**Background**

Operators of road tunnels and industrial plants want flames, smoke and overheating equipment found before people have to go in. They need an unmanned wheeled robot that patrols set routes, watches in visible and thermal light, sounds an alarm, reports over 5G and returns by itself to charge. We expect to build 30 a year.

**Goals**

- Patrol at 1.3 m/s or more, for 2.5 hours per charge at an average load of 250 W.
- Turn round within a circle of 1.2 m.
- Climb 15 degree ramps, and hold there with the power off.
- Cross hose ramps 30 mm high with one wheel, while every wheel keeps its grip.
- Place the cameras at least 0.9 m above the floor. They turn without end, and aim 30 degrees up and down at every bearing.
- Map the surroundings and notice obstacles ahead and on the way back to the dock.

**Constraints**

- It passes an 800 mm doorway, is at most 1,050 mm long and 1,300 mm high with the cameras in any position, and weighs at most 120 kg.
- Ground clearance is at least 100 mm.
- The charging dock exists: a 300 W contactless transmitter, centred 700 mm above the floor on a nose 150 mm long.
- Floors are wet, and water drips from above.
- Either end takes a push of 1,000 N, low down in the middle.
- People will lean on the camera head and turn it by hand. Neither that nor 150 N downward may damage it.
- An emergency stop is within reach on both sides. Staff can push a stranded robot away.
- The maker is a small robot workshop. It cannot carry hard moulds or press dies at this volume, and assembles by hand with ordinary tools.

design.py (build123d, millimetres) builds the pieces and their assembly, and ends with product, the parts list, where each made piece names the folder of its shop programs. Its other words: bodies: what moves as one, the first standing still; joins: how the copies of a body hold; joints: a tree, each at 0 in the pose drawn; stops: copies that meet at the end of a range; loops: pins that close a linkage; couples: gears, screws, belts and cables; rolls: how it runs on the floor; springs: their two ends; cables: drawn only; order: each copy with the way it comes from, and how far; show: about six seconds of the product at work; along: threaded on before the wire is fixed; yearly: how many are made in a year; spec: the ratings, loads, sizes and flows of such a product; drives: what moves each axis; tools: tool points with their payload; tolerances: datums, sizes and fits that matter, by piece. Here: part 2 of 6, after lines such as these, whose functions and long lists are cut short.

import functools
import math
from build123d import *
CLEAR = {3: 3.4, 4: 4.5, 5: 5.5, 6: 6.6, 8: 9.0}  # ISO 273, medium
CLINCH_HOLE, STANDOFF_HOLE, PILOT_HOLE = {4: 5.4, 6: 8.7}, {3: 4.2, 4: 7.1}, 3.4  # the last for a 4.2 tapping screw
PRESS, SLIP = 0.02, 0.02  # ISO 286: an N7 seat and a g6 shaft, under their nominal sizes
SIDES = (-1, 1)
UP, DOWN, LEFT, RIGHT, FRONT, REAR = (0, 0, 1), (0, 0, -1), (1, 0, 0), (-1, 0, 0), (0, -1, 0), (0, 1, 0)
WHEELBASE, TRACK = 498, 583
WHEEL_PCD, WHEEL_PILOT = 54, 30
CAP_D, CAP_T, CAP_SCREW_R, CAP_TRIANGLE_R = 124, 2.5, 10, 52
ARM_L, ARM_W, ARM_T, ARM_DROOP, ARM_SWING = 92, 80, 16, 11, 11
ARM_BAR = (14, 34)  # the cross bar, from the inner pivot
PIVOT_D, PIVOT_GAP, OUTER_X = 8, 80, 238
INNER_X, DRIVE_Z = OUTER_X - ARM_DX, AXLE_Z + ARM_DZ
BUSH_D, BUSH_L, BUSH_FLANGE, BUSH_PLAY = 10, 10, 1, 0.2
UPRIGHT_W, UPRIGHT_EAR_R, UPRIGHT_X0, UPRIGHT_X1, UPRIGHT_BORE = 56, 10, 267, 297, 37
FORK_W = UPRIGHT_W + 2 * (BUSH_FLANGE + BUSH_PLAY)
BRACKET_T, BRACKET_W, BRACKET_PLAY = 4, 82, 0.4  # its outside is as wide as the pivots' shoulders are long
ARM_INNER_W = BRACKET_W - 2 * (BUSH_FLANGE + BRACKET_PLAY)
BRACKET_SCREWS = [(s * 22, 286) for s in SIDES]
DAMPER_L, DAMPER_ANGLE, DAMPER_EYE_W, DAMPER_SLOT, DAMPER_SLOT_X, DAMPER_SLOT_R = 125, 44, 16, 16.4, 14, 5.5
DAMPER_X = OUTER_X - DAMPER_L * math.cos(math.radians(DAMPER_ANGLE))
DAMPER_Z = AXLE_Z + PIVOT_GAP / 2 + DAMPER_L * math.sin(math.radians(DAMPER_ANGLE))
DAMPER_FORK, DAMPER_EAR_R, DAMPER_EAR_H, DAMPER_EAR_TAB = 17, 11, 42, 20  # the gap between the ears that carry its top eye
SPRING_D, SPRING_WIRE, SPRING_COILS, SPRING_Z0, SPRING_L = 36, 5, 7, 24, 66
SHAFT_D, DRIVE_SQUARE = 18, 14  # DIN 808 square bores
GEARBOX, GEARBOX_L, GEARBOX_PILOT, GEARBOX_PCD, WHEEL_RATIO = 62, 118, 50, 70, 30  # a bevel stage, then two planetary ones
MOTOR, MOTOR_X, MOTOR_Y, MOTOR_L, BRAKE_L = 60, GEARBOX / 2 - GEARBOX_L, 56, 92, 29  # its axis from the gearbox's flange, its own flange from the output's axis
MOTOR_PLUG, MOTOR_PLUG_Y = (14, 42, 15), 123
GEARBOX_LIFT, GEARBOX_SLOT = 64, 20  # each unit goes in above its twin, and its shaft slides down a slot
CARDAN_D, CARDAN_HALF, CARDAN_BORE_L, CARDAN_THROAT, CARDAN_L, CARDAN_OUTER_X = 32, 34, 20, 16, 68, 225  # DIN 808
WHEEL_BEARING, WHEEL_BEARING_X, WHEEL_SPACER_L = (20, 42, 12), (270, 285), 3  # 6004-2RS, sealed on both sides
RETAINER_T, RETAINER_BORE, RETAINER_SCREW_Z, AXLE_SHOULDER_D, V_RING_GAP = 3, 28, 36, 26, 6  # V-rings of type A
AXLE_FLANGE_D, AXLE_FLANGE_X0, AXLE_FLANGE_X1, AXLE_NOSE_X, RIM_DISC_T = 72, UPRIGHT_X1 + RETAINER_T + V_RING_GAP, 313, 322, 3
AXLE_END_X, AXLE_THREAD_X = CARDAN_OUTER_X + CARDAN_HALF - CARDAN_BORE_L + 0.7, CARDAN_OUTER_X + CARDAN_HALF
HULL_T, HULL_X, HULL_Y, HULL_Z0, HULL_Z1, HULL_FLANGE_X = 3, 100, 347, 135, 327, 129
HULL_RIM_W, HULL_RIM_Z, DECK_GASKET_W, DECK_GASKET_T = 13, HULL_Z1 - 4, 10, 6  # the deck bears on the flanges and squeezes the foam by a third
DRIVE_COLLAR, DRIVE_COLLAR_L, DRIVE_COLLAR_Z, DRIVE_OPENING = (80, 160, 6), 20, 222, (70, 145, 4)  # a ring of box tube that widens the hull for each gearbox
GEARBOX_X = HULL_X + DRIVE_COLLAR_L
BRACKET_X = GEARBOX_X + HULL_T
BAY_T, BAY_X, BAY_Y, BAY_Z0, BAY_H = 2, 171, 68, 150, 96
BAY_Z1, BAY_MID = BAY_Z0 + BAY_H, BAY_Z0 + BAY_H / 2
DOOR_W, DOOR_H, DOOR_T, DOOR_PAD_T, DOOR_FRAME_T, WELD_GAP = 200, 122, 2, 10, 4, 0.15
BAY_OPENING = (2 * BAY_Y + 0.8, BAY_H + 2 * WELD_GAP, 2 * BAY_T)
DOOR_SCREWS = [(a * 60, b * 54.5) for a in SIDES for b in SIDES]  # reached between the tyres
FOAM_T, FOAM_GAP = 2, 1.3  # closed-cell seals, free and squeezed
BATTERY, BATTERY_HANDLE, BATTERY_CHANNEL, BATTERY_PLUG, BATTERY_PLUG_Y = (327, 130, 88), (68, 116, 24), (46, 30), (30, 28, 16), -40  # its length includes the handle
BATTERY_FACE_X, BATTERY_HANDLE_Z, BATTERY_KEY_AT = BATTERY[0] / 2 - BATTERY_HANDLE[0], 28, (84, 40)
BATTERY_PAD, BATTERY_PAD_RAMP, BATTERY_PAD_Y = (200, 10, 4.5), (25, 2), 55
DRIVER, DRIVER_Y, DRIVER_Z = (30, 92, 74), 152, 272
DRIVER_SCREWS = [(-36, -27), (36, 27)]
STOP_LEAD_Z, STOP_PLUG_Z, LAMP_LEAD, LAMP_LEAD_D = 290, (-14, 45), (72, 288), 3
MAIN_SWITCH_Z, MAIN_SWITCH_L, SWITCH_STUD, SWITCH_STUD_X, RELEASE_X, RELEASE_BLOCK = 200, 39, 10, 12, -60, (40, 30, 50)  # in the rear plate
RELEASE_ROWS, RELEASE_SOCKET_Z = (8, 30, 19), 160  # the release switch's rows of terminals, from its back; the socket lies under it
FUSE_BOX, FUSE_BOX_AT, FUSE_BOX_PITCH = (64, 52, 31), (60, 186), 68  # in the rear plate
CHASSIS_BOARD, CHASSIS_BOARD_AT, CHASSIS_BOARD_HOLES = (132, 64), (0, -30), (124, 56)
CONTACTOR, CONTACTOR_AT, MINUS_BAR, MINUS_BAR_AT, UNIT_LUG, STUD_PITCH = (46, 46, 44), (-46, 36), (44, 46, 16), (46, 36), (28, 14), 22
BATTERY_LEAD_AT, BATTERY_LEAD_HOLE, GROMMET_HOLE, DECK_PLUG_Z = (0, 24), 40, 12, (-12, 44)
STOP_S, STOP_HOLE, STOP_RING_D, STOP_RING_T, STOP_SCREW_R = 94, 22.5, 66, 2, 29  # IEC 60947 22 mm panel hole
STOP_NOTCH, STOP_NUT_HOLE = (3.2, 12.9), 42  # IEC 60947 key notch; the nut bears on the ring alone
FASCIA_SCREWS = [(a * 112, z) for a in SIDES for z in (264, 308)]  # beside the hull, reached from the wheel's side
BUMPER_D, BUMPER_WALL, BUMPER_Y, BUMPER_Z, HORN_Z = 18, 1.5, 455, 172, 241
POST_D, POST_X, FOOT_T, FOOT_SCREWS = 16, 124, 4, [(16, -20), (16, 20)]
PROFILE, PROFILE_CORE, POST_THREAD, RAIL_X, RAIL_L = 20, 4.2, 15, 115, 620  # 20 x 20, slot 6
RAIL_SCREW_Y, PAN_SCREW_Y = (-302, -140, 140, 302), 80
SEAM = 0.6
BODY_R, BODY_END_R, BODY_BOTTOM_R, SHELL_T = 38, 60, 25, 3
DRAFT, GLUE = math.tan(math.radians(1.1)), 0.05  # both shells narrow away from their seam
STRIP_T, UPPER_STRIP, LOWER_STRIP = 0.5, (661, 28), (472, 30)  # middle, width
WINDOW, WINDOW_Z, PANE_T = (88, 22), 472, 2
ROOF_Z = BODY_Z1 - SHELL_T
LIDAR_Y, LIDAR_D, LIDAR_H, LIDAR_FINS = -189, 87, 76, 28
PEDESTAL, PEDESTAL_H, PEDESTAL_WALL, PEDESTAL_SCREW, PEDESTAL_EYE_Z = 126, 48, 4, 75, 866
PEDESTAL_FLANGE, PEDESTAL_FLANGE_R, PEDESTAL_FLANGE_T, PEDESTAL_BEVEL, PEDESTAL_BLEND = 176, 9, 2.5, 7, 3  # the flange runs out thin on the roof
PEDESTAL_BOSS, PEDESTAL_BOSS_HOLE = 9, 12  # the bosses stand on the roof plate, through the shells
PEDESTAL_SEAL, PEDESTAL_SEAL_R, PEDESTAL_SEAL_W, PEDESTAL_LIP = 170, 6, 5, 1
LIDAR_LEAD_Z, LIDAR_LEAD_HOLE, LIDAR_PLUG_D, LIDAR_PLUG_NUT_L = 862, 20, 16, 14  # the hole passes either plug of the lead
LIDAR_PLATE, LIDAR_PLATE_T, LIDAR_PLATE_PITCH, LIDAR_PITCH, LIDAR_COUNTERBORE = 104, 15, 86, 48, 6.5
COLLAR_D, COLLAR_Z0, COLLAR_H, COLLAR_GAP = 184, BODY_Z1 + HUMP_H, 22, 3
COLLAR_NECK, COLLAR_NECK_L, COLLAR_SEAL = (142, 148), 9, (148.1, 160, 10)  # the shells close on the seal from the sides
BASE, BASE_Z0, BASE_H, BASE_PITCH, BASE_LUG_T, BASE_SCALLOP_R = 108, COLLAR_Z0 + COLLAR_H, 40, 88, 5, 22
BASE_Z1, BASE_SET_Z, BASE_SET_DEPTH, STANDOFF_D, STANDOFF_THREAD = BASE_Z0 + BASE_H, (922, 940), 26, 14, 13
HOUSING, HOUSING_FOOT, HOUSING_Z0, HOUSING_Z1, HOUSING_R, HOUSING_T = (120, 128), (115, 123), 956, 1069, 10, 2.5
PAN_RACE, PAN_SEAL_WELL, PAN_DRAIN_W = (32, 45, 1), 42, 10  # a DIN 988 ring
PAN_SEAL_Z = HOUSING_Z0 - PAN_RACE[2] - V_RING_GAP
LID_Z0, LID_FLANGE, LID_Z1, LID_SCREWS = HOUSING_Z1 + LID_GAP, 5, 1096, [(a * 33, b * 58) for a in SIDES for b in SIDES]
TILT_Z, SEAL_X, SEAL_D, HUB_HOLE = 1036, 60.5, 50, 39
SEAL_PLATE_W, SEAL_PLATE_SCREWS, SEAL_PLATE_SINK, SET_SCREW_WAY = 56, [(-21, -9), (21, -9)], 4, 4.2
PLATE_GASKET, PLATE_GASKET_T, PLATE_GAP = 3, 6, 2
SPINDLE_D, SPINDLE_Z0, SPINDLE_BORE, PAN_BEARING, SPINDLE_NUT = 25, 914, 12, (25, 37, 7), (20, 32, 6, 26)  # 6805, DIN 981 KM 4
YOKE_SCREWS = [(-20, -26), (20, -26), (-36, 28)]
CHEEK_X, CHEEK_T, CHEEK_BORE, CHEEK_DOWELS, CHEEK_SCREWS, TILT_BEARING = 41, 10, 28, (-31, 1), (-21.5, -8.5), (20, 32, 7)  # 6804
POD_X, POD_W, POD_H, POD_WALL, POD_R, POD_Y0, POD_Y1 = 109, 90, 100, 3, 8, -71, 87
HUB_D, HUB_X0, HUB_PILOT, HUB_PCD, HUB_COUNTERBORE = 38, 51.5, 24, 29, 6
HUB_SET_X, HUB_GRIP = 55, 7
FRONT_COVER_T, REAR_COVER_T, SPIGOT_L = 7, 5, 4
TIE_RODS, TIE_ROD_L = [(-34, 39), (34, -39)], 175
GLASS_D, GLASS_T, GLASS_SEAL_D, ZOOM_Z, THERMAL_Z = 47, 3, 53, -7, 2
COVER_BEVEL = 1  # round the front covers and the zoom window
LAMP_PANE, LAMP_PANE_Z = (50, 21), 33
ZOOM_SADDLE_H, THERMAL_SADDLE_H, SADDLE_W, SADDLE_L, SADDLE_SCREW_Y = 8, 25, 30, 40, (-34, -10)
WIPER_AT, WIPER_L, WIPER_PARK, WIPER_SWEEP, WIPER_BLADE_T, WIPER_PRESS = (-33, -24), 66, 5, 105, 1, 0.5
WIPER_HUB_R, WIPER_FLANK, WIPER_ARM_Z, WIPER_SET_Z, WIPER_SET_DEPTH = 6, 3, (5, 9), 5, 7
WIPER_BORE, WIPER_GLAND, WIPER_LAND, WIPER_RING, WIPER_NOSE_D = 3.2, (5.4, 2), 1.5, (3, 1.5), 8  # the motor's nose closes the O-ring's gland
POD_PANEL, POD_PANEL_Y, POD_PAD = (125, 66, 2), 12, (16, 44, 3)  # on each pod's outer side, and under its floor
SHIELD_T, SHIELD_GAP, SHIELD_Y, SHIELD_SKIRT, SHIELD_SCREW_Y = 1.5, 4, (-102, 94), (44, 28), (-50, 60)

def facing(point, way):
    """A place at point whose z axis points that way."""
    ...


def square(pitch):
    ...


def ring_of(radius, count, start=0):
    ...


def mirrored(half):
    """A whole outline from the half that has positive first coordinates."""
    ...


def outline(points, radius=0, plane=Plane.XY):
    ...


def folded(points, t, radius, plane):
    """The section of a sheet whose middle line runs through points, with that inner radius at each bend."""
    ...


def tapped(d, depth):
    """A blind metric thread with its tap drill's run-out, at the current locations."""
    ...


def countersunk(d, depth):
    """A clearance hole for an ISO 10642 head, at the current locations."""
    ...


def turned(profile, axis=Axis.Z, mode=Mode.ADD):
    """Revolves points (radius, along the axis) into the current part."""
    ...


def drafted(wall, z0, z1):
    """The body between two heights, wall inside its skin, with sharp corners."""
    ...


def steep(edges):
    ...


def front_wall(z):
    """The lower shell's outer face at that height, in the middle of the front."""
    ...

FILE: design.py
def trim_strip(z, width):
    """The left half of a trim strip that is bonded round the lower shell."""
    skins = []
    for wall in (-STRIP_T - GLUE, -GLUE):
        with BuildPart() as skin:
            drafted(wall, z - width / 2, z + width / 2)
            fillet(steep(skin.edges()), BODY_R - wall)
        skins.append(skin.part)
    with BuildPart() as strip:
        add(skins[0])
        add(skins[1], mode=Mode.SUBTRACT)
        split(bisect_by=Plane.YZ.offset(SEAM / 2))
        if z == WINDOW_Z:
            with BuildSketch(front_wall(z)):
                SlotOverall(*WINDOW)
            extrude(amount=2, mode=Mode.SUBTRACT)
    return strip.part


def make_upper_strip():
    return trim_strip(*UPPER_STRIP)


def make_left_lower_strip():
    return trim_strip(*LOWER_STRIP)


def make_right_lower_strip():
    with BuildPart() as strip:
        add(make_left_lower_strip().mirror(Plane.YZ))
    return strip.part


def make_sensor_pane():
    with BuildPart() as pane:
        with BuildSketch():
            SlotOverall(WINDOW[0] + 12, WINDOW[1] + 12)
        extrude(amount=PANE_T)
    return pane.part


# Lidar mount and collar


def make_pedestal():
    """Its bosses stand on the roof plate at z = 0; its flange laps both upper shells."""
    height, under, inside = PEDESTAL_H + SHELL_T, SHELL_T + FOAM_GAP, PEDESTAL - 2 * PEDESTAL_WALL
    with BuildPart() as pedestal:
        for inset, z in ((0, under - PEDESTAL_LIP), (0, under), (PEDESTAL_BEVEL, under + PEDESTAL_FLANGE_T)):
            with BuildSketch(Plane.XY.offset(z)):
                RectangleRounded(PEDESTAL_FLANGE - 2 * inset, PEDESTAL_FLANGE - 2 * inset, PEDESTAL_FLANGE_R - inset)
        loft(ruled=True)
        with BuildSketch(Plane.XY.offset(under)):
            RectangleRounded(PEDESTAL, PEDESTAL, 4)
        extrude(amount=height - under)
        fillet(pedestal.edges().group_by(Axis.Z)[-1], 2)
        fillet(max(pedestal.faces().filter_by(Plane.XY), key=lambda f: len(f.inner_wires())).inner_wires()[0].edges(), PEDESTAL_BLEND)
        with BuildSketch():
            RectangleRounded(PEDESTAL_SEAL + 0.4, PEDESTAL_SEAL + 0.4, PEDESTAL_SEAL_R + 0.2)
        extrude(amount=under, mode=Mode.SUBTRACT)
        with BuildSketch():
            RectangleRounded(inside, inside, 3)
        extrude(amount=height - PEDESTAL_WALL, mode=Mode.SUBTRACT)
        with Locations(*[(x, y, height) for x, y in square(LIDAR_PLATE_PITCH)]):
            Cylinder(7, 15, align=(Align.CENTER, Align.CENTER, Align.MAX))
            Hole(3, 12)
        with Locations(*square(2 * PEDESTAL_SCREW)):
            Cylinder(PEDESTAL_BOSS / 2, under, align=(Align.CENTER, Align.CENTER, Align.MIN))
            Hole(CLEAR[5] / 2)
        with Locations(facing((0, -PEDESTAL / 2, PEDESTAL_EYE_Z - ROOF_Z), FRONT)):
            Hole(6, PEDESTAL_WALL + 1)
        with Locations(facing((0, PEDESTAL / 2, LIDAR_LEAD_Z - ROOF_Z), REAR)):
            Hole(LIDAR_LEAD_HOLE / 2, PEDESTAL_WALL + 1)
    return pedestal.part


def make_lidar_plate():
    with BuildPart() as plate:
        with BuildSketch():
            RectangleRounded(LIDAR_PLATE, LIDAR_PLATE, 6)
        extrude(amount=LIDAR_PLATE_T)
        with Locations(*[(x, y, LIDAR_PLATE_T) for x, y in square(LIDAR_PLATE_PITCH)]):
            Hole(CLEAR[5] / 2)
        with Locations(*[facing((x, y, 0), DOWN) for x, y in square(LIDAR_PITCH)]):
            CounterBoreHole(CLEAR[3] / 2, LIDAR_COUNTERBORE / 2, 8, LIDAR_PLATE_T)
    return plate.part


def make_lidar_base():
    with BuildPart() as base:
        turned([(0, 0), (LIDAR_D / 2 + 2, 0), (LIDAR_D / 2 + 2, 8), (LIDAR_D / 2 - 3, 26), (0, 26)])
        with Locations((0, 0, 26)), PolarLocations(LIDAR_D / 2 + 1.5, LIDAR_FINS):
            Hole(4.3, 25)
        with BuildSketch(Plane.XZ.offset(-30)):
            with Locations((0, 16)):
                Circle(7.5)
        extrude(amount=-26)
        with Locations(*[facing((x, y, 0), DOWN) for x, y in square(LIDAR_PITCH)]):
            Hole(1.5, 7)
    return base.part


def make_lidar_window():
    with BuildPart() as window:
        turned([(37, 26), (40, 26), (40, 55), (37, 55)])
    return window.part


def make_lidar_cap():
    with BuildPart() as cap:
        turned([(0, 55), (LIDAR_D / 2 - 2, 55), (LIDAR_D / 2, 58), (LIDAR_D / 2, LIDAR_H), (14, LIDAR_H), (14, LIDAR_H - 10), (0, LIDAR_H - 10)])
        for k in range(LIDAR_FINS):
            extrude(outline([(13, -0.8), (46, -3.8), (46, 3.8), (13, 0.8)], plane=Plane.XY.offset(LIDAR_H - 10).rotated((0, 0, k * 360 / LIDAR_FINS))), 10, mode=Mode.SUBTRACT)
        with Locations((0, 0, LIDAR_H - 10)), PolarLocations(LIDAR_D / 2, LIDAR_FINS, 180 / LIDAR_FINS):
            Box(1.6, 1.2, 11, align=(Align.CENTER, Align.CENTER, Align.MAX), mode=Mode.SUBTRACT)
    return cap.part


def make_lidar_rotor():
    with BuildPart() as rotor:
        turned([(0, 26), (6, 26), (6, 28), (32, 28), (32, 53), (6, 53), (6, 55), (0, 55)])
        with Locations(*[facing((s * 12, -33, 40.5), FRONT) for s in SIDES]):
            Hole(9, 8)
    return rotor.part


def make_lidar_plug():
    """Its grip, and a ribbed strain relief."""
    r = LIDAR_PLUG_D / 2
    with BuildPart() as plug:
        turned([(0, LIDAR_PLUG_NUT_L), (r, LIDAR_PLUG_NUT_L), (r, 30), (r - 2, 40), (0, 40)])
        for z in (31, 34, 37):
            turned([(r - 3, z), (r, z), (r, z + 1), (r - 3, z + 1)], mode=Mode.SUBTRACT)
    return plug.part


def make_lidar_plug_nut():
    r = LIDAR_PLUG_D / 2
    with BuildPart() as nut:
        turned([(0, 0), (r - 1, 0), (r - 1, 2), (r, 2), (r, 9), (r - 1, 9), (r - 1, LIDAR_PLUG_NUT_L), (0, LIDAR_PLUG_NUT_L)])
        with Locations((0, 0, 5.5)), PolarLocations(r, 24):
            Box(1, 0.8, 7, mode=Mode.SUBTRACT)
    return nut.part


def make_collar():
    """Its skirt ends just above the hump; its neck reaches down through the shells."""
    r, under, (bore, neck) = COLLAR_D / 2, COLLAR_H - 3, (d / 2 for d in COLLAR_NECK)
    with BuildPart() as collar:
        turned([(20, under), (r - 4, under), (r - 4, COLLAR_GAP), (r, COLLAR_GAP), (r, COLLAR_H - 1), (r - 1, COLLAR_H), (20, COLLAR_H)])
        turned([(bore, under), (bore, -COLLAR_NECK_L), (neck - 1, -COLLAR_NECK_L), (neck, 1 - COLLAR_NECK_L), (neck, under)])
        with Locations(*[(x, y, COLLAR_H) for x, y in square(BASE_PITCH)]):
            Hole(STANDOFF_D / 2 + 0.25, 3)
    return collar.part


# Head covers


def pan_seal_well():
    """The V-ring's well in the head's base, which drains to the rear."""
    with BuildSketch(Plane.XY.offset(PAN_SEAL_Z)) as well:
        Circle(PAN_SEAL_WELL / 2)
        SlotCenterPoint((0, BASE / 2 - 10), (0, BASE / 2 + 10), PAN_DRAIN_W)
        Rectangle(PAN_DRAIN_W, BASE / 2, align=(Align.CENTER, Align.MIN))
    return well.sketch


def make_head_base():
    with BuildPart() as base:
        with BuildSketch(Plane.XY.offset(BASE_Z0)):
            RectangleRounded(BASE, BASE, 8)
        extrude(amount=BASE_LUG_T)
        with BuildSketch(Plane.XY.offset(BASE_Z0 + BASE_LUG_T)) as waist:
            Rectangle(BASE, BASE)
            with Locations(*square(BASE)):
                Circle(BASE_SCALLOP_R, mode=Mode.SUBTRACT)
            fillet(waist.vertices(), 4)  # the tilted pods pass these corners
        extrude(amount=BASE_H - BASE_LUG_T)
        with Locations(*[(x, y, BASE_Z0 + BASE_LUG_T) for x, y in square(BASE_PITCH)]):
            Hole(CLEAR[6] / 2, BASE_LUG_T)
        extrude(pan_seal_well(), BASE_Z1 - PAN_SEAL_Z, mode=Mode.SUBTRACT)
        with Locations((0, 0, PAN_SEAL_Z)):
            CounterSinkHole(SPINDLE_D / 2, SPINDLE_D / 2 + 0.5, BASE_H, 90)
        with Locations(*[facing((0, BASE / 2, z), REAR) for z in BASE_SET_Z]):
            Hole(3, BASE / 2)
            Hole(4, BASE_SET_DEPTH)
        with Locations(*[facing((0, BASE / 2 - BASE_SET_DEPTH, z), REAR) for z in BASE_SET_Z]):
            Cone(0, 4, 2.4, align=(Align.CENTER, Align.CENTER, Align.MAX), mode=Mode.SUBTRACT)
    return base.part


def housing_block(wall=0.0, past=0.0):
    with BuildPart() as block:
        for size, z in ((HOUSING_FOOT, HOUSING_Z0 + wall * 1.2), (HOUSING, HOUSING_Z1 + past)):
            with BuildSketch(Plane.XY.offset(z)):
                RectangleRounded(size[0] - 2 * wall, size[1] - 2 * wall, HOUSING_R - wall)
        loft(ruled=True)
        fillet(block.edges().group_by(Axis.Z)[0], 6 - wall)
    return block.part


def u_shape(width):
    """A seal plate's outline: round below the tilt axis, and flush with the shell's rim."""
    with BuildSketch() as shape:
        Circle(width / 2)
        Rectangle(width, HOUSING_Z1 - TILT_Z, align=(Align.CENTER, Align.MIN))
    return shape.sketch


SEAL_PLATE_X = CHEEK_X + CHEEK_T
SEAL_PLATE_T, SEAL_RECESS = SEAL_X - SEAL_PLATE_X, SEAL_X + V_RING_GAP - POD_X + POD_W / 2


def make_seal_plate():
    """It lies on a cheek at z = 0 and closes the shell's slot; the V-ring's lip runs on the floor of its recess."""
    with BuildPart() as plate:
        extrude(u_shape(SEAL_PLATE_W), SEAL_PLATE_T)
        with Locations((0, 0, SEAL_PLATE_T)):
            CounterBoreHole(HUB_HOLE / 2, SEAL_D / 2, SEAL_RECESS)
        with Locations(*[facing((x, y, 0), DOWN) for x, y in SEAL_PLATE_SCREWS]):
            tapped(3, 5)
        with Locations(facing((0, HOUSING_Z1 - TILT_Z, HUB_SET_X - SEAL_PLATE_X), REAR)):
            Hole(SET_SCREW_WAY / 2, HOUSING_Z1 - TILT_Z)
    return plate.part


def make_plate_gasket():
    with BuildPart() as gasket:
        extrude(u_shape(SEAL_PLATE_W + 2 * PLATE_GASKET), PLATE_GASKET_T)
        extrude(u_shape(SEAL_PLATE_W), PLATE_GASKET_T, mode=Mode.SUBTRACT)
    return gasket.part


def make_head_shell():
    with BuildPart() as shell:
        add(housing_block())
        with BuildSketch(Plane.XY.offset(HOUSING_Z1 - 6)):
            RectangleRounded(HOUSING[0] + 1.6, HOUSING[1] + 1.6, HOUSING_R + 0.8)
        extrude(amount=6)
        add(housing_block(HOUSING_T, 0.1), mode=Mode.SUBTRACT)
        with Locations(*[(x, y, HOUSING_Z1 - 10) for x, y in LID_SCREWS]):
            Cylinder(4.5, 10, align=(Align.CENTER, Align.CENTER, Align.MIN))
        with Locations(*[(x, y, HOUSING_Z1) for x, y in LID_SCREWS]):
            Hole(2, 8)
        with BuildSketch(Plane.YZ):  # open to the top, so that it slides up round the seal plates
            with Locations((0, TILT_Z + 30)):
                SlotCenterToCenter(60, SEAL_PLATE_W + 2 * PLATE_GAP, rotation=90)
        extrude(amount=HOUSING[0], both=True, mode=Mode.SUBTRACT)
        with Locations((0, 0, HOUSING_Z0 + 4)):
            Hole(16, 5)
        with Locations(*[facing((x, y, HOUSING_Z0), DOWN) for x, y in YOKE_SCREWS]):
            countersunk(3, 4)
    return shell.part


def lid_dome(wall=0.0, past=0.0):
    with BuildPart() as dome:
        for shrink, z in ((6, LID_Z0 - past), (10, LID_Z1 - wall)):
            with BuildSketch(Plane.XY.offset(z)):
                RectangleRounded(HOUSING[0] - shrink - 2 * wall, HOUSING[1] - shrink - 2 * wall, HOUSING_R - wall)
        loft(ruled=True)
        fillet(dome.edges().group_by(Axis.Z)[-1], 6 - wall)
        with Locations(*[(x, y, LID_Z0 - 2) for x, y in LID_SCREWS]):
            Cylinder(4 + wall, 40, align=(Align.CENTER, Align.CENTER, Align.MIN), mode=Mode.SUBTRACT)
        with Locations(*[(x, math.copysign(abs(y) + 5, y), LID_Z0 - 2) for x, y in LID_SCREWS]):
            Box(8 + 2 * wall, 10, 40, align=(Align.CENTER, Align.CENTER, Align.MIN), mode=Mode.SUBTRACT)
    return dome.part


def make_head_lid():
    with BuildPart() as lid:
        with BuildSketch(Plane.XY.offset(LID_Z0)):
            RectangleRounded(HOUSING[0] + 1.6, HOUSING[1] + 1.6, HOUSING_R + 0.8)
        extrude(amount=LID_FLANGE)
        add(lid_dome())
        add(lid_dome(HOUSING_T, 0.1), mode=Mode.SUBTRACT)
        with Locations(*[(x, y, LID_Z0 + LID_FLANGE) for x, y in LID_SCREWS]):
            Hole(CLEAR[3] / 2, LID_FLANGE)
    return lid.part


# Camera pods: the origin lies on the tilt axis, amid the pod


def pod_section(inset=0.0):
    RectangleRounded(POD_W - 2 * inset, POD_H - 2 * inset, POD_R - inset)


def make_left_pod_tube():
    with BuildPart() as tube:
        with BuildSketch(Plane.XZ.offset(-POD_Y0)):
            pod_section()
            RectangleRounded(POD_W - 2 * POD_WALL, POD_H - 2 * POD_WALL, POD_R - POD_WALL, mode=Mode.SUBTRACT)
        extrude(amount=POD_Y0 - POD_Y1)
        with Locations(Plane((-POD_W / 2, 0, 0), x_dir=REAR, z_dir=RIGHT)):
            Hole(HUB_PILOT / 2, POD_WALL)
            with Locations(*ring_of(HUB_PCD / 2, 4, 45)):
                Hole(1.5, POD_WALL)
        with Locations(*[(0, y, POD_H / 2) for y in SHIELD_SCREW_Y]):
            Hole(1.5, POD_WALL)
        with Locations(*[facing((0, y, -POD_H / 2), DOWN) for y in SADDLE_SCREW_Y]):
            Hole(CLEAR[4] / 2, POD_WALL)
    return tube.part


def make_right_pod_tube():
    with BuildPart() as tube:
        add(make_left_pod_tube().mirror(Plane.YZ))
    return tube.part


def make_pod_panel():
    with BuildPart() as panel:
        with BuildSketch():
            RectangleRounded(*POD_PANEL[:2], 5)
        extrude(amount=POD_PANEL[2])
    return panel.part


def make_pod_pad():
    """It takes the heads of the camera's screws."""
    with BuildPart() as pad:
        with BuildSketch():
            RectangleRounded(*POD_PAD[:2], 2)
            drilled_out((CLEAR[4], [(0, y - sum(SADDLE_SCREW_Y) / 2) for y in SADDLE_SCREW_Y]))
        extrude(amount=-POD_PAD[2])
    return pad.part


def pod_cover(t):
    """A cover's blank, with its outer face at z = 0 and its spigot toward -z; y is the pod's up."""
    with BuildSketch() as plate:
        pod_section()
    extrude(plate.sketch, -t)
    with BuildSketch(Plane.XY.offset(-t)) as spigot:
        pod_section(POD_WALL + 0.2)
    extrude(spigot.sketch, -SPIGOT_L)


def front_cover(window_z):
    back = FRONT_COVER_T + SPIGOT_L
    pod_cover(FRONT_COVER_T)
    with Locations((0, window_z, 0)):
        CounterBoreHole(GLASS_D / 2 - 3, GLASS_SEAL_D / 2, GLASS_T, back)
    with Locations(*[facing((x, y, -back), DOWN) for x, y in TIE_RODS]):
        tapped(4, 7)


def make_thermal_cover():
    with BuildPart() as cover:
        front_cover(THERMAL_Z)
        chamfer(cover.faces().sort_by(Axis.Z)[-1].outer_wire().edges(), COVER_BEVEL)
    return cover.part


def make_zoom_cover():
    back = FRONT_COVER_T + SPIGOT_L
    with BuildPart() as cover:
        front_cover(ZOOM_Z)
        chamfer(cover.faces().sort_by(Axis.Z)[-1].edges(), COVER_BEVEL)
        for inset, depth in ((-0.3, GLASS_T), (2.5, back)):
            with BuildSketch():
                with Locations((0, LAMP_PANE_Z)):
                    RectangleRounded(LAMP_PANE[0] - 2 * inset, LAMP_PANE[1] - 2 * inset, 7 - inset)
            extrude(amount=-depth, mode=Mode.SUBTRACT)
        with Locations(facing((*WIPER_AT, -back), DOWN)):
            CounterBoreHole(WIPER_BORE / 2, WIPER_GLAND[0] / 2, back - WIPER_LAND, back)
            Hole(WIPER_NOSE_D / 2, back - WIPER_LAND - WIPER_GLAND[1])
    return cover.part


def make_rear_cover():
    with BuildPart() as cover:
        pod_cover(REAR_COVER_T)
        with Locations(*[(-x, y) for x, y in TIE_RODS]):
            Hole(CLEAR[4] / 2, REAR_COVER_T + SPIGOT_L)
    return cover.part


def make_left_sunshield():
    x, z = POD_W / 2 + SHIELD_GAP + SHIELD_T / 2, POD_H / 2 + SHIELD_GAP + SHIELD_T / 2
    (front, rear), (deep, shallow) = SHIELD_Y, (z - h for h in SHIELD_SKIRT)
    with BuildPart() as shield:
        extrude(folded([(2 - POD_W / 2, z), (x, z), (x, deep)], SHIELD_T, POD_R, Plane.XZ.offset(-front)), rear - front, dir=REAR)
        for waste in ([(front - 1, z - 12), (front, z - 12), (front + 16, deep), (front + 16, deep - 1), (front - 1, deep - 1)],
                      [(-6, deep - 1), (-6, deep), (10, shallow), (rear + 1, shallow), (rear + 1, deep - 1)]):
            extrude(outline(waste, plane=Plane.YZ.offset(x)), 2, both=True, mode=Mode.SUBTRACT)
        fillet(shield.edges().filter_by(Axis.Z).group_by(Axis.X)[0], 5)
        fillet([e for e in shield.edges().filter_by(Axis.X) if e.center().Z < shallow + 1], 5)
        with Locations(*[(0, y, z + SHIELD_T / 2) for y in SHIELD_SCREW_Y]):
            Hole(CLEAR[3] / 2, SHIELD_T)
    return shield.part


def make_right_sunshield():
    with BuildPart() as shield:
        add(make_left_sunshield().mirror(Plane.YZ))
    return shield.part


def make_wiper_arm():
    """Its shaft is the z axis, the cover's face z = 0; it points along y."""
    under, top = WIPER_ARM_Z
    with BuildPart() as arm:
        with BuildSketch(Plane.XY.offset(under)) as plan:
            add(outline([(-4, 0), (WIPER_FLANK, 0), (WIPER_FLANK, WIPER_L), (-2, WIPER_L)], 1.5))
            Circle(WIPER_HUB_R)
            fillet([v for v in plan.vertices() if 1 < v.Y < WIPER_HUB_R], 3.5)
        extrude(amount=top - under)
        with Locations((0, 0, 1)):
            Cylinder(WIPER_HUB_R, under - 1, align=(Align.CENTER, Align.CENTER, Align.MIN))
        with Locations(facing((0, 0, 1), DOWN)):
            CounterSinkHole(1.5, 1.8, None, 90)
        with Locations(facing((0, -WIPER_HUB_R, WIPER_SET_Z), FRONT)):
            tapped(3, WIPER_SET_DEPTH)
    return arm.part


def make_wiper_blade():  # bonded to the arm's flank and drawn straight; its lip lies over on the glass and is the spring
    with BuildPart() as blade:
        extrude(outline([(13, -WIPER_PRESS), (WIPER_L - 2, -WIPER_PRESS), (WIPER_L - 2, WIPER_ARM_Z[1]), (13, WIPER_ARM_Z[1])], 0.5, Plane.YZ.offset(WIPER_FLANK)), WIPER_BLADE_T)
    return blade.part


# Hull


def make_hull_half():
    """The left one; the halves are butt welded along the floor's middle."""
    wall, floor, top = HULL_X - HULL_T / 2, HULL_Z0 + HULL_T / 2, HULL_Z1 - HULL_T / 2
    with BuildPart() as hull:
        extrude(folded([(HULL_FLANGE_X, top), (wall, top), (wall, floor), (0, floor)], HULL_T, HULL_T, Plane.XZ), HULL_Y, both=True)
        with BuildSketch(Plane.YZ):
            with Locations((0, BAY_MID)):
                RectangleRounded(*BAY_OPENING)
            with Locations((0, STOP_LEAD_Z)):
                Circle(GROMMET_HOLE / 2 + 0.1)
            for s in SIDES:
                with Locations((s * WHEELBASE / 2, DRIVE_COLLAR_Z)):
                    RectangleRounded(*DRIVE_OPENING)
                with Locations(*[(s * DRIVER_Y + y, DRIVER_Z + z) for y, z in DRIVER_SCREWS]):
                    Circle(CLEAR[4] / 2)
        extrude(amount=HULL_X + 1, mode=Mode.SUBTRACT)
        with Locations(*[(RAIL_X, y, HULL_Z1) for y in RAIL_SCREW_Y]):
            Hole(CLEAR[6] / 2, HULL_T)
        with Locations((HULL_X / 2, 320, HULL_Z0 + HULL_T)):
            Hole(3, HULL_T)  # a drain
    return hull.part


def make_drive_collar():
    """x is measured from the robot's middle, y from the wheel's."""
    width, height, radius = DRIVE_COLLAR
    with BuildPart() as collar:
        with BuildSketch(Plane.YZ.offset(HULL_X)):
            with Locations((0, DRIVE_COLLAR_Z)):
                RectangleRounded(width, height, radius)
                RectangleRounded(width - 2 * HULL_T, height - 2 * HULL_T, radius - HULL_T, mode=Mode.SUBTRACT)
        extrude(amount=DRIVE_COLLAR_L)
    return collar.part


def make_drive_plate():
    """It closes the collar and carries the gearbox; the suspension's bracket, bedded in sealant, covers its slot."""
    with BuildPart() as plate:
        with BuildSketch(Plane.YZ.offset(GEARBOX_X)):
            with Locations((0, DRIVE_COLLAR_Z)):
                RectangleRounded(*DRIVE_COLLAR)
            with Locations((0, DRIVE_Z + GEARBOX_LIFT / 2)):
                SlotCenterToCenter(GEARBOX_LIFT, GEARBOX_SLOT, rotation=90, mode=Mode.SUBTRACT)
            drilled_out((GEARBOX_PILOT + 0.2, [(0, DRIVE_Z)]), (CLEAR[5], [(y, DRIVE_Z + z) for y, z in ring_of(GEARBOX_PCD / 2, 4, 45)]), (CLINCH_HOLE[6], BRACKET_SCREWS))
        extrude(amount=HULL_T)
    return plate.part


HULL_INSIDE = (2 * (HULL_X - HULL_T), 2 * HULL_Y)


def hull_frame(outer, inner):
    """A frame whose edges lie that far inside the hull's walls."""
    with BuildSketch() as frame:
        RectangleRounded(*(size - 2 * outer for size in HULL_INSIDE), max(0.5, 4 * outer))
        RectangleRounded(*(size - 2 * inner for size in HULL_INSIDE), 4, mode=Mode.SUBTRACT)
    return frame.sketch

def make_hull_rim():  # it is welded tight all round; what gets under the deck drains off it over the end plates
    with BuildPart() as rim:
        extrude(hull_frame(WELD_GAP, HULL_RIM_W), -HULL_T)
    return rim.part


def make_deck_gasket():
    with BuildPart() as gasket:
        extrude(hull_frame(HULL_RIM_W - DECK_GASKET_W - 1, HULL_RIM_W - 1), DECK_GASKET_T)
    return gasket.part


def hull_end(switch):
    with BuildPart() as end:
        with BuildSketch(Plane.XZ.offset(HULL_Y)):
            add(outline(mirrored([(132, HULL_Z0), (152, 143), (152, 205), (138, 228), (162, 272), (162, 308), (HULL_FLANGE_X + 7, HULL_RIM_Z)]), 4))
            with Locations(*[(s * (POST_X + x), BUMPER_Z + z) for s in SIDES for x, z in FOOT_SCREWS]):
                Circle(CLINCH_HOLE[6] / 2, mode=Mode.SUBTRACT)
            with Locations(*FASCIA_SCREWS):
                Circle(CLEAR[4] / 2, mode=Mode.SUBTRACT)
            with Locations(*[(s * LAMP_LEAD[0], LAMP_LEAD[1]) for s in SIDES]):
                Circle(GROMMET_HOLE / 2, mode=Mode.SUBTRACT)
            if switch:
                with Locations((0, MAIN_SWITCH_Z), (-RELEASE_X, MAIN_SWITCH_Z)):
                    Circle(STOP_HOLE / 2, mode=Mode.SUBTRACT)
                    Rectangle(*STOP_NOTCH, align=(Align.CENTER, Align.MIN), mode=Mode.SUBTRACT)  # IEC 60947 key notch
                with Locations((-RELEASE_X, RELEASE_SOCKET_Z)):
                    Circle(GROMMET_HOLE / 2 + 0.1, mode=Mode.SUBTRACT)
                with Locations((-FUSE_BOX_AT[0], FUSE_BOX_AT[1])):
                    RectangleRounded(FUSE_BOX[0] + 1, FUSE_BOX[1] + 1, 3, mode=Mode.SUBTRACT)
                    with GridLocations(0, FUSE_BOX_PITCH, 1, 2):
                        Circle(CLINCH_HOLE[4] / 2, mode=Mode.SUBTRACT)
        extrude(amount=HULL_T)
    return end.part


def make_front_plate():
    return hull_end(False)


def make_rear_plate():
    return hull_end(True)


def bay_channel(z):
    """Half of the battery's tunnel, with its web's middle at z."""
    y = BAY_Y - BAY_T / 2
    extrude(folded(mirrored([(y, BAY_MID + math.copysign(WELD_GAP / 2, z - BAY_MID)), (y, z)]), BAY_T, BAY_T, Plane.YZ), BAY_X, both=True)


def make_bay_floor():
    with BuildPart() as floor:
        bay_channel(BAY_Z0 + BAY_T / 2)
    return floor.part


BOARD_STANDOFFS = [(CHASSIS_BOARD_AT[0] + a * CHASSIS_BOARD_HOLES[0] / 2, CHASSIS_BOARD_AT[1] + b * CHASSIS_BOARD_HOLES[1] / 2) for a, b in square(2)]
UNIT_LUGS = {side: [(-side * s * UNIT_LUG[0], s * UNIT_LUG[1]) for s in SIDES] for side in SIDES}
UNIT_STANDOFFS = [(x + u, y + v) for side, (x, y) in zip(SIDES, (CONTACTOR_AT, MINUS_BAR_AT)) for u, v in UNIT_LUGS[side]]


def make_bay_roof():
    with BuildPart() as roof:
        bay_channel(BAY_Z1 - BAY_T / 2)
        for d, places in ((STANDOFF_HOLE[3], BOARD_STANDOFFS), (STANDOFF_HOLE[4], [*UNIT_STANDOFFS, BATTERY_KEY_AT]), (BATTERY_LEAD_HOLE, [BATTERY_LEAD_AT])):
            with Locations(*[(x, y, BAY_Z1) for x, y in places]):
                Hole(d / 2, BAY_T)
    return roof.part


def make_door_frame():
    with BuildPart() as frame:
        with BuildSketch():
            RectangleRounded(DOOR_W, DOOR_H, 6)
            RectangleRounded(*BAY_OPENING, mode=Mode.SUBTRACT)
            with Locations(*DOOR_SCREWS):
                Circle(2, mode=Mode.SUBTRACT)
        extrude(amount=-DOOR_FRAME_T)
    return frame.part


def make_battery_door():
    with BuildPart() as door:
        with BuildSketch():
            RectangleRounded(DOOR_W, DOOR_H, 6)
            with Locations((0, -38)):
                SlotOverall(84, 20, mode=Mode.SUBTRACT)
            with Locations(*DOOR_SCREWS):
                Circle(CLEAR[4] / 2, mode=Mode.SUBTRACT)
        extrude(amount=DOOR_T)
    return door.part


def make_door_gasket():  # it also closes the door's slot from behind
    with BuildPart() as gasket:
        with BuildSketch():
            RectangleRounded(DOOR_W, DOOR_H, 6)
            with Locations(*DOOR_SCREWS):
                Circle(CLEAR[4] / 2, mode=Mode.SUBTRACT)
        extrude(amount=FOAM_T)
    return gasket.part


def make_door_pad():
    with BuildPart() as pad:
        with BuildSketch():
            with Locations((0, BAY_T + BATTERY_HANDLE_Z - BAY_H / 2)):
                RectangleRounded(120, 36, 5)
        extrude(amount=-DOOR_PAD_T)
    return pad.part


def make_battery():
    """Handle and plug face the left door; the leads and the bay's key lie in a channel along its top."""
    (length, width, height), (reach, span, grip) = BATTERY, BATTERY_HANDLE
    with BuildPart() as battery:
        with Locations((BATTERY_FACE_X, 0, 0)):
            Box(length - reach, width, height, align=(Align.MAX, Align.CENTER, Align.MIN))
        fillet(battery.edges(), 4)
        with Locations((0, BATTERY_LEAD_AT[1], height)):
            Box(length, *BATTERY_CHANNEL, align=(Align.CENTER, Align.CENTER, Align.MAX), mode=Mode.SUBTRACT)
        with BuildSketch(Plane.XY.offset(BATTERY_HANDLE_Z)):
            with Locations((BATTERY_FACE_X, 0)):
                RectangleRounded(2 * reach, span, 14)
                RectangleRounded(2 * reach - 20, span - 20, 6, mode=Mode.SUBTRACT)
        extrude(amount=grip / 2, both=True)
        with Locations((BATTERY_FACE_X, BATTERY_PLUG_Y, height - BATTERY_CHANNEL[1] + 10)):
            Box(*BATTERY_PLUG, align=(Align.MIN, Align.CENTER, Align.CENTER))
    return battery.part


def make_battery_pad():  # a narrow strip with a ramp at each end, which the bay's roof squeezes by 0.5
    (length, width, height), (ramp, tip) = BATTERY_PAD, BATTERY_PAD_RAMP
    with BuildPart() as pad:
        extrude(outline(mirrored([(length / 2, 0), (length / 2, tip), (length / 2 - ramp, height)]), plane=Plane.XZ), width / 2, both=True)
    return pad.part


def make_wheel_gearbox():
    """Its flange is x = 0, the planetary stages lie behind that, and the bevel stage at the far end takes the motor along +y."""
    with BuildPart() as box:
        with BuildSketch(Plane.YZ):
            RectangleRounded(GEARBOX, GEARBOX, 3)
        extrude(amount=-14)
        turned([(0, MOTOR_X), (MOTOR / 2, MOTOR_X), (MOTOR / 2, 0), (GEARBOX_PILOT / 2, 0), (GEARBOX_PILOT / 2, HULL_T), (0, HULL_T)], Axis.X)
        with BuildSketch(Plane.XZ.offset(GEARBOX / 2)):
            with Locations((MOTOR_X, 0)):
                RectangleRounded(GEARBOX, GEARBOX, 3)
        extrude(amount=-GEARBOX / 2 - MOTOR_Y)
        with Locations(Plane.YZ.offset(HULL_T)):
            Hole(SHAFT_D / 2 + 0.03, 33)
        with Locations(Plane.YZ), Locations(*ring_of(GEARBOX_PCD / 2, 4, 45)):
            Hole(2.5, 12)
    return box.part


def motor_case(y, length):
    with BuildSketch(Plane.XZ.offset(-y)) as section:
        with Locations((MOTOR_X, 0)):
            Rectangle(MOTOR, MOTOR)
        chamfer(section.vertices(), 7)
    extrude(section.sketch, -length)


def make_wheel_motor():
    with BuildPart() as motor:
        motor_case(MOTOR_Y, MOTOR_L)
        with Locations(*[(MOTOR_X + MOTOR / 2, MOTOR_PLUG_Y, s * MOTOR / 2) for s in SIDES]):
            Box(*MOTOR_PLUG, align=(Align.MAX, Align.CENTER, Align.CENTER))
    return motor.part


def make_wheel_brake():
    """It sits on the motor's tail; springs apply it whenever it has no current."""
    with BuildPart() as brake:
        motor_case(MOTOR_Y + MOTOR_L, BRAKE_L)
        chamfer(brake.faces().sort_by(Axis.Y)[-1].edges(), 2)
    return brake.part


def drive_square(x0, x1):
    """Cuts the four flats that a cardan hub drives into the current shaft."""
    with BuildSketch(Plane.YZ.offset(x0)) as waste:
        Circle(SHAFT_D)
        Rectangle(DRIVE_SQUARE - SLIP, DRIVE_SQUARE - SLIP, mode=Mode.SUBTRACT)
    extrude(waste.sketch, x1 - x0, mode=Mode.SUBTRACT)


def make_gearbox_output():
    end = 24
    with BuildPart() as shaft:
        turned([(0, -30), (SHAFT_D / 2, -30), (SHAFT_D / 2, end - 0.5), (SHAFT_D / 2 - 0.5, end), (0, end)], Axis.X)
        drive_square(HULL_T, end)
    return shaft.part


def make_servo_driver():
    """Its base is x = 0; the terminals face -x."""
    depth, length, height = DRIVER
    with BuildPart() as driver:
        Box(depth - 6, length, height, align=(Align.MAX, Align.CENTER, Align.CENTER))
        with Locations(*[(3 - depth, y, z) for y in (-24, 24) for z in (-20, 20)]):
            Box(6, 36, 14)
        with Locations(Plane.YZ), Locations(*DRIVER_SCREWS):
            Hole(2, 8)
    return driver.part


def eared_unit(size, side, terminals):
    """A contactor or terminal bar with two screw lugs."""
    with BuildPart() as unit:
        with BuildSketch():
            for x, y in UNIT_LUGS[side]:
                SlotCenterPoint((x / 2, y), (x, y), 12)
            drilled_out((CLEAR[4], UNIT_LUGS[side]))
        extrude(amount=3)
        Box(*size, align=(Align.CENTER, Align.CENTER, Align.MIN))
        with Locations(*[(x, y, size[2] + 2) for x, y in terminals]):
            Cylinder(4.5, 4)
    return unit.part


def make_contactor():
    """The coil's terminals are on top, the main studs face the rear."""
    with BuildPart() as contactor:
        add(eared_unit(CONTACTOR, -1, [(s * STUD_PITCH / 2, -STUD_PITCH / 2) for s in SIDES]))
        with Locations(*[facing((s * STUD_PITCH / 2, CONTACTOR[1] / 2 + 2, CONTACTOR[2] / 2), REAR) for s in SIDES]):
            Cylinder(5, 4)
    return contactor.part


def make_minus_bar():
    return eared_unit(MINUS_BAR, 1, [*square(STUD_PITCH), (0, 0)])


def make_main_fuses():
    """The panel's outer face is z = 0; the lid comes off outside the hull."""
    width, height, depth = FUSE_BOX
    with BuildPart() as box:
        with BuildSketch():
            RectangleRounded(width + 8, FUSE_BOX_PITCH + 12, 5)
            with GridLocations(0, FUSE_BOX_PITCH, 1, 2):
                Circle(CLEAR[4] / 2, mode=Mode.SUBTRACT)
        extrude(amount=3)
        for amount in (24, -depth):
            with BuildSketch():
                RectangleRounded(width, height, 3)
            extrude(amount=amount)
    return box.part


def make_deck_plug():
    """A bulkhead socket with the body's plug in it; the deck's top is z = 0."""
    bottom, top = DECK_PLUG_Z
    with BuildPart() as plug:
        turned([(0, bottom), (11, bottom), (11, 0), (15, 0), (15, 3), (12, 3), (12, 8), (14, 8), (14, 22), (11, 24), (10, top), (0, top)])
    return plug.part


def make_stop_plug():
    """An IEC 61076 M12 bulkhead socket with the stop button's plug in it; the wall's outer face is z = 0."""
    (bottom, top), r = STOP_PLUG_Z, GROMMET_HOLE / 2
    with BuildPart() as plug:
        turned([(0, bottom), (r, bottom), (r, 0), (9, 0), (9, 3), (r, 3), (r, 6), (7.5, 6), (7.5, 18), (7, 20), (5, top), (0, top)])
    return plug.part


def switch_lug():
    """It lies in the rear plate's key notch, and keeps the current switch from turning with its handle or key."""
    with Locations((0, 0, -HULL_T)):
        Box(STOP_NOTCH[0] - 0.4, STOP_NOTCH[1] - 0.3, HULL_T - 0.5, align=(Align.CENTER, Align.MIN, Align.MIN))


def make_main_switch():
    """The panel's outer face is z = 0."""
    with BuildPart() as switch:
        turned([(0, -MAIN_SWITCH_L), (24, -MAIN_SWITCH_L), (24, -HULL_T), (11, -HULL_T), (11, 8), (0, 8)])
        switch_lug()
        with Locations((0, 0, 15)):
            Box(7, 20, 14)
        with Locations(*[(s * SWITCH_STUD_X, 0, -MAIN_SWITCH_L - SWITCH_STUD / 2) for s in SIDES]):
            Cylinder(SWITCH_STUD / 2, SWITCH_STUD)
    return switch.part


def make_release_switch():
    """A key switch; the panel's outer face is z = 0."""
    with BuildPart() as switch:
        turned([(0, -HULL_T), (11, -HULL_T), (11, 10), (9, 12), (0, 12)])
        switch_lug()
        with Locations((0, 0, -HULL_T)):
            Box(*RELEASE_BLOCK, align=(Align.CENTER, Align.CENTER, Align.MAX))
        with Locations((0, 0, 12)):
            Box(2, 8, 8, mode=Mode.SUBTRACT)
    return switch.part


def make_release_socket():
    """An M12 bulkhead socket with its cap on; the panel's outer face is z = 0."""
    bottom, r = STOP_PLUG_Z[0], GROMMET_HOLE / 2
    with BuildPart() as socket:
        turned([(0, bottom), (r, bottom), (r, 0), (9, 0), (9, 3), (7.5, 3), (7.5, 14), (0, 14)])
    return socket.part


def make_chassis_board():
    with BuildPart() as board:
        with BuildSketch():
            RectangleRounded(*CHASSIS_BOARD, 2)
            with GridLocations(*CHASSIS_BOARD_HOLES, 2, 2):
                Circle(1.6, mode=Mode.SUBTRACT)
        extrude(amount=1.6)
    return board.part


def make_grommet(hole, sheet, bore):
    with BuildPart() as grommet:
        turned([(bore / 2, -sheet - 1.5), (hole / 2 + 1, -sheet - 1.5), (hole / 2 + 1, -sheet), (hole / 2, -sheet), (hole / 2, 0), (hole / 2 + 1.5, 0), (hole / 2 + 1.5, 1.5), (bore / 2, 1.5)])
    return grommet.part


# Suspension and axles: x is measured from the robot's middle, y from the wheel's

PIVOTS = [(INNER_X, DRIVE_Z - PIVOT_GAP / 2), (INNER_X, DRIVE_Z + PIVOT_GAP / 2), (DAMPER_X, DAMPER_Z)]


def make_suspension_bracket():
    web, y, edge = BRACKET_X + BRACKET_T / 2, (BRACKET_W + BRACKET_T) / 2, INNER_X + 11
    (_, low), (_, high), z1 = *PIVOTS[:2], DAMPER_Z + DAMPER_EAR_R
    with BuildPart() as bracket:
        extrude(folded([(edge, -y), (web, -y), (web, y), (edge, y)], BRACKET_T, BRACKET_T, Plane.XY.offset(low - 11)), z1 - low + 11, dir=UP)
        fillet(bracket.edges().filter_by(Axis.Y).group_by(Axis.X)[-1], 10)
        for under, over in ((low, high), (high, z1 + 40)):
            waist = [(edge + 10, under + 4), (edge - 18, under + 20), (edge - 18, over - 20), (edge + 10, over - 4)]
            extrude(outline(waist, 5, Plane.XZ), BRACKET_W, both=True, mode=Mode.SUBTRACT)
        with BuildSketch(Plane.XZ):
            with Locations(*PIVOTS[:2]):
                Circle(PIVOT_D / 2)
        extrude(amount=BRACKET_W, both=True, mode=Mode.SUBTRACT)
        with Locations(Plane.YZ.offset(BRACKET_X + BRACKET_T)):
            with Locations((0, DRIVE_Z)):
                Hole(CARDAN_D / 2 + 2, BRACKET_T)
                with Locations(*ring_of(GEARBOX_PCD / 2, 4, 45)):
                    Hole(CLEAR[5] / 2, BRACKET_T)
            with Locations(*BRACKET_SCREWS):
                Hole(CLEAR[6] / 2, BRACKET_T)
        with BuildSketch(Plane.YZ.offset(BRACKET_X)):
            with Locations(*[(s * (DAMPER_FORK + BRACKET_T) / 2, z1 - DAMPER_EAR_H / 2) for s in SIDES]):
                RectangleRounded(BRACKET_T + 2 * WELD_GAP, DAMPER_EAR_TAB + 0.8, 0.5)
        extrude(amount=BRACKET_T, mode=Mode.SUBTRACT)
    return bracket.part


def make_damper_ear():
    """Its hole is the origin; its tab stands in a slot of the bracket's web."""
    root, middle = BRACKET_X + BRACKET_T - DAMPER_X, DAMPER_EAR_R - DAMPER_EAR_H / 2
    chin = ring_of(DAMPER_EAR_R, 1, -67)[0]
    with BuildPart() as ear:
        with BuildSketch(Plane.XZ):
            with BuildLine():
                Polyline((0, DAMPER_EAR_R), (root, DAMPER_EAR_R), (root, DAMPER_EAR_R - DAMPER_EAR_H), chin)
                ThreePointArc(chin, (DAMPER_EAR_R, 0), (0, DAMPER_EAR_R))
            make_face()
            with Locations((root, middle)):
                Rectangle(2 * (BRACKET_T - 0.5), DAMPER_EAR_TAB)
            Circle(PIVOT_D / 2, mode=Mode.SUBTRACT)
        extrude(amount=BRACKET_T / 2, both=True)
    return ear.part


def make_suspension_arm():
    """Its inner pivot is the y axis."""
    with BuildPart() as arm:
        with BuildSketch(Plane.XZ):
            with Locations((ARM_L / 2, 0)):
                SlotCenterToCenter(ARM_L, ARM_T)
        extrude(amount=ARM_W / 2, both=True)
        for s in SIDES:
            relief = [(-ARM_T, ARM_INNER_W / 2), (ARM_BAR[0], ARM_INNER_W / 2), (ARM_BAR[1], ARM_W / 2), (ARM_BAR[1], ARM_W), (-ARM_T, ARM_W)]
            extrude(outline([(x, s * y) for x, y in relief]), ARM_T, both=True, mode=Mode.SUBTRACT)
        with BuildSketch():
            with Locations((ARM_BAR[0], 0)):
                RectangleRounded(40, FORK_W, 6, align=(Align.MAX, Align.CENTER))
            with Locations((ARM_BAR[1], 0)):
                RectangleRounded(ARM_L, FORK_W, 6, align=(Align.MIN, Align.CENTER))
        extrude(amount=ARM_T, both=True, mode=Mode.SUBTRACT)
        with Locations(Plane.XZ):
            Hole(BUSH_D / 2)
            with Locations((ARM_L, 0)):
                Hole(PIVOT_D / 2)
    return arm.part


def make_upright():
    """z is measured from the axle."""
    top, under = PIVOT_GAP / 2 + UPRIGHT_EAR_R, PIVOT_GAP / 2 - UPRIGHT_EAR_R
    with BuildPart() as upright:
        with BuildSketch(Plane.XZ):
            with BuildLine():
                FilletPolyline((OUTER_X, top), (UPRIGHT_X1, top - 5), (UPRIGHT_X1, 5 - top), (OUTER_X, -top), radius=3)
                FilletPolyline((OUTER_X, under), (UPRIGHT_X0, under), (UPRIGHT_X0, -under), (OUTER_X, -under), radius=9)
                for s in SIDES:
                    ThreePointArc((OUTER_X, s * top), (OUTER_X - UPRIGHT_EAR_R, s * PIVOT_GAP / 2), (OUTER_X, s * under))
            make_face()
            with Locations(*[(OUTER_X, s * PIVOT_GAP / 2) for s in SIDES]):
                Circle(BUSH_D / 2, mode=Mode.SUBTRACT)
        extrude(amount=UPRIGHT_W / 2, both=True)
        with BuildSketch(Plane.XY.offset(under - 1)):
            with Locations((OUTER_X + DAMPER_SLOT_X, 0)):
                RectangleRounded(40, DAMPER_SLOT, DAMPER_SLOT_R, align=(Align.MAX, Align.CENTER))
        extrude(amount=2 * UPRIGHT_EAR_R + 2, mode=Mode.SUBTRACT)
        with Locations(Plane.YZ.offset(UPRIGHT_X1)):
            CounterBoreHole(UPRIGHT_BORE / 2, (WHEEL_BEARING[1] - PRESS) / 2, UPRIGHT_X1 - WHEEL_BEARING_X[0], UPRIGHT_X1 - UPRIGHT_X0 + 1)
            CounterSinkHole(10, WHEEL_BEARING[1] / 2 + 0.5, 12, 90)
            with Locations(*[(0, s * RETAINER_SCREW_Z) for s in SIDES]):
                tapped(5, 11)
    return upright.part


def make_bearing_retainer():  # the hub seal's lip runs on it
    with BuildPart() as retainer:
        with BuildSketch():
            add(outline(mirrored([(9, -44), (28, -14), (28, 14), (9, 44)]), 6))
            Circle(RETAINER_BORE / 2, mode=Mode.SUBTRACT)
            with Locations(*[(0, s * RETAINER_SCREW_Z) for s in SIDES]):
                Circle(CLEAR[5] / 2, mode=Mode.SUBTRACT)
        extrude(amount=RETAINER_T)
    return retainer.part


AXLE_RELIEF = (18.4, WHEEL_BEARING_X[0] - 1, WHEEL_BEARING_X[0] + 1)
JOURNAL_R, SEAT_R, STUB_R = WHEEL_BEARING[0] / 2, (WHEEL_BEARING[0] + PRESS / 2) / 2, SHAFT_D / 2  # M20x1, k5, the square's corners
AXLE_SHAFT = [(STUB_R - 2.5, AXLE_END_X), (STUB_R, AXLE_END_X + 1.5), (STUB_R, AXLE_THREAD_X), (JOURNAL_R - 0.7, AXLE_THREAD_X), (JOURNAL_R, AXLE_THREAD_X + 0.7),
              (JOURNAL_R, AXLE_RELIEF[1]), (SEAT_R, AXLE_RELIEF[2]), (SEAT_R, UPRIGHT_X1), (AXLE_SHOULDER_D / 2, UPRIGHT_X1), (AXLE_SHOULDER_D / 2, AXLE_FLANGE_X0)]
AXLE_NOSE = [(AXLE_FLANGE_D / 2, AXLE_FLANGE_X1), (WHEEL_PILOT / 2, AXLE_FLANGE_X1), (WHEEL_PILOT / 2, AXLE_NOSE_X - 1), (WHEEL_PILOT / 2 - 1, AXLE_NOSE_X)]
CAP_PLACE = Pos(AXLE_NOSE_X, 0, 0) * Rot(0, 90, 0)


def make_axle():
    relief_d, relief_x0, relief_x1 = AXLE_RELIEF
    relief = [(relief_d / 2, relief_x0), (relief_d / 2, relief_x1)]
    with BuildPart() as axle:
        turned([(0, AXLE_END_X), *AXLE_SHAFT[:6], *relief, *AXLE_SHAFT[6:], (AXLE_FLANGE_D / 2, AXLE_FLANGE_X0), *AXLE_NOSE, (0, AXLE_NOSE_X)], Axis.X)
        drive_square(AXLE_END_X, AXLE_THREAD_X)
        with Locations(Plane.YZ.offset(AXLE_FLANGE_X1)), Locations(*ring_of(WHEEL_PCD / 2, 4, 45)):
            Hole(4, AXLE_FLANGE_X1 - AXLE_FLANGE_X0)
        with Locations(CAP_PLACE), Locations(*ring_of(CAP_SCREW_R, 3, 60)):
            tapped(3, 7)
    return axle.part


def sleeve(bore, d, length):
    with BuildPart() as ring:
        turned([(bore / 2, 0), (d / 2, 0), (d / 2, length), (bore / 2, length)])
    return ring.part


WHEEL_SPACERS = {"inner": (20.1, 26, WHEEL_SPACER_L), "outer": (37, 41.8, WHEEL_SPACER_L)}


def make_axle_spacer():
    return sleeve(*WHEEL_SPACERS["inner"])


def make_upright_spacer():
    return sleeve(*WHEEL_SPACERS["outer"])


def fork(pin):
    """A cardan yoke about the origin, with its root toward -x and its pins along that axis."""
    plane = Plane.XZ if pin == Axis.Y else Plane.XY
    with BuildPart() as yoke:
        with BuildSketch(plane):
            with Locations((-10, 0)):
                SlotCenterToCenter(20, 14)
            Circle(3.53, mode=Mode.SUBTRACT)
        extrude(amount=CARDAN_D / 2, both=True)
        with BuildSketch(plane):
            Rectangle(60, 20)
        extrude(amount=9.5, both=True, mode=Mode.SUBTRACT)
        Cylinder(CARDAN_D / 2, 40, rotation=(0, 90, 0), mode=Mode.INTERSECT)
        turned([(0, -20), (CARDAN_D / 2, -20), (CARDAN_D / 2, -CARDAN_THROAT), (0, -CARDAN_THROAT)], Axis.X)
    return yoke.part


def make_cardan_hub():
    with BuildPart() as hub:
        add(fork(Axis.Y))
        turned([(0, -CARDAN_HALF), (CARDAN_D / 2, -CARDAN_HALF), (CARDAN_D / 2, -20), (0, -20)], Axis.X)
        with BuildSketch(Plane.YZ.offset(-CARDAN_HALF)):
            RectangleRounded(DRIVE_SQUARE, DRIVE_SQUARE, 1)
        extrude(amount=CARDAN_BORE_L, mode=Mode.SUBTRACT)
        with Locations(facing((-CARDAN_HALF, 0, 0), RIGHT)):
            CounterSinkHole(5, DRIVE_SQUARE / 2 + 0.5, 5, 90)
        with Locations((CARDAN_BORE_L / 2 - CARDAN_HALF, 0, CARDAN_D / 2)):
            Hole(2.5, CARDAN_D / 2)
    return hub.part


def make_cardan_cross():
    """The collar on each pin is the lip seal of its needle cup."""
    with BuildPart() as cross:
        Sphere(5.5)
        for turn in ((0, 0, 0), (90, 0, 0)):
            Cylinder(3.5, CARDAN_D - 1, rotation=turn)
            Cylinder(4.5 if turn[0] else 4.6, 18.9, rotation=turn)
    return cross.part


def make_cardan_shaft():
    with BuildPart() as shaft:
        add([fork(Axis.Z).rotate(Axis.Z, 180), Pos(CARDAN_L, 0, 0) * fork(Axis.Z)])
        turned([(0, 20), (15, 20), (10, 26), (10, CARDAN_L - 26), (15, CARDAN_L - 20), (0, CARDAN_L - 20)], Axis.X)
    return shaft.part


def damper_length(swing):
    angle = math.radians(swing - ARM_DROOP)
    return math.hypot(INNER_X + ARM_L * math.cos(angle) - DAMPER_X, PIVOTS[1][1] + ARM_L * math.sin(angle) - DAMPER_Z)


BUMP, REBOUND = DAMPER_L - damper_length(ARM_SWING), damper_length(-ARM_SWING) - DAMPER_L
PISTON_Z, NUT_Z = (74, 80), SPRING_Z0 + SPRING_L


def damper_eye(z):
    with BuildSketch(Plane.XZ) as eye:
        with Locations((0, z)):
            Circle(9)
    extrude(eye.sketch, DAMPER_EYE_W / 2, both=True)
    with Locations(Plane.XZ), Locations((0, z)):
        Hole(PIVOT_D / 2 + 0.02)


def make_damper_body():
    """The lower eye is the origin, the upper one lies on z."""
    floor, ceiling = PISTON_Z[0] - REBOUND, PISTON_Z[1] + BUMP
    with BuildPart() as body:
        turned([(4.03, floor - 10), (12, floor - 10), (12, NUT_Z), (SPRING_D / 2, NUT_Z), (SPRING_D / 2, NUT_Z + 7), (12, NUT_Z + 7), (12, DAMPER_L - 17), (7, DAMPER_L - 12), (7, DAMPER_L - 5), (0, DAMPER_L - 5),
                (0, ceiling), (8.05, ceiling), (8.05, floor), (4.03, floor)])
        with Locations((0, 0, NUT_Z + 5.5)), PolarLocations(SPRING_D / 2, 10):
            Box(4, 4, 7, mode=Mode.SUBTRACT)
        damper_eye(DAMPER_L)
    return body.part


def make_damper_rod():
    with BuildPart() as rod:
        turned([(0, 5), (7, 5), (7, SPRING_Z0 - 7), (SPRING_D / 2, SPRING_Z0 - 3), (SPRING_D / 2, SPRING_Z0), (9, SPRING_Z0), (9, SPRING_Z0 + 8), (4, SPRING_Z0 + 8), (4, PISTON_Z[0]), (8, PISTON_Z[0]), (8, PISTON_Z[1]), (0, PISTON_Z[1])])
        damper_eye(0)
    return rod.part


def make_damper_spring():  # drawn under the robot's weight, 10 shorter than free, and without its closed ends
    with BuildPart() as spring:
        with BuildLine() as coil:
            Helix((SPRING_L - SPRING_WIRE) / SPRING_COILS, SPRING_L - SPRING_WIRE, (SPRING_D - SPRING_WIRE) / 2, center=(0, 0, SPRING_WIRE / 2))
        with BuildSketch(Plane(coil.line @ 0, z_dir=coil.line % 0)):
            Circle(SPRING_WIRE / 2)
        sweep(is_frenet=True)
    return spring.part


# Rails and frame

SLOT = [(10, -3.1), (8.2, -3.1), (8.2, -5.5), (6.6, -5.5), (3.9, -2.8), (3.9, 2.8), (6.6, 5.5), (8.2, 5.5), (8.2, 3.1), (10, 3.1), (10, 9), (9, 10)]  # a quarter of the profile
PROFILE_OUTLINE = [p for k in range(4) for p in [((u, v), (-v, u), (-u, -v), (v, -u))[k] for u, v in SLOT]]
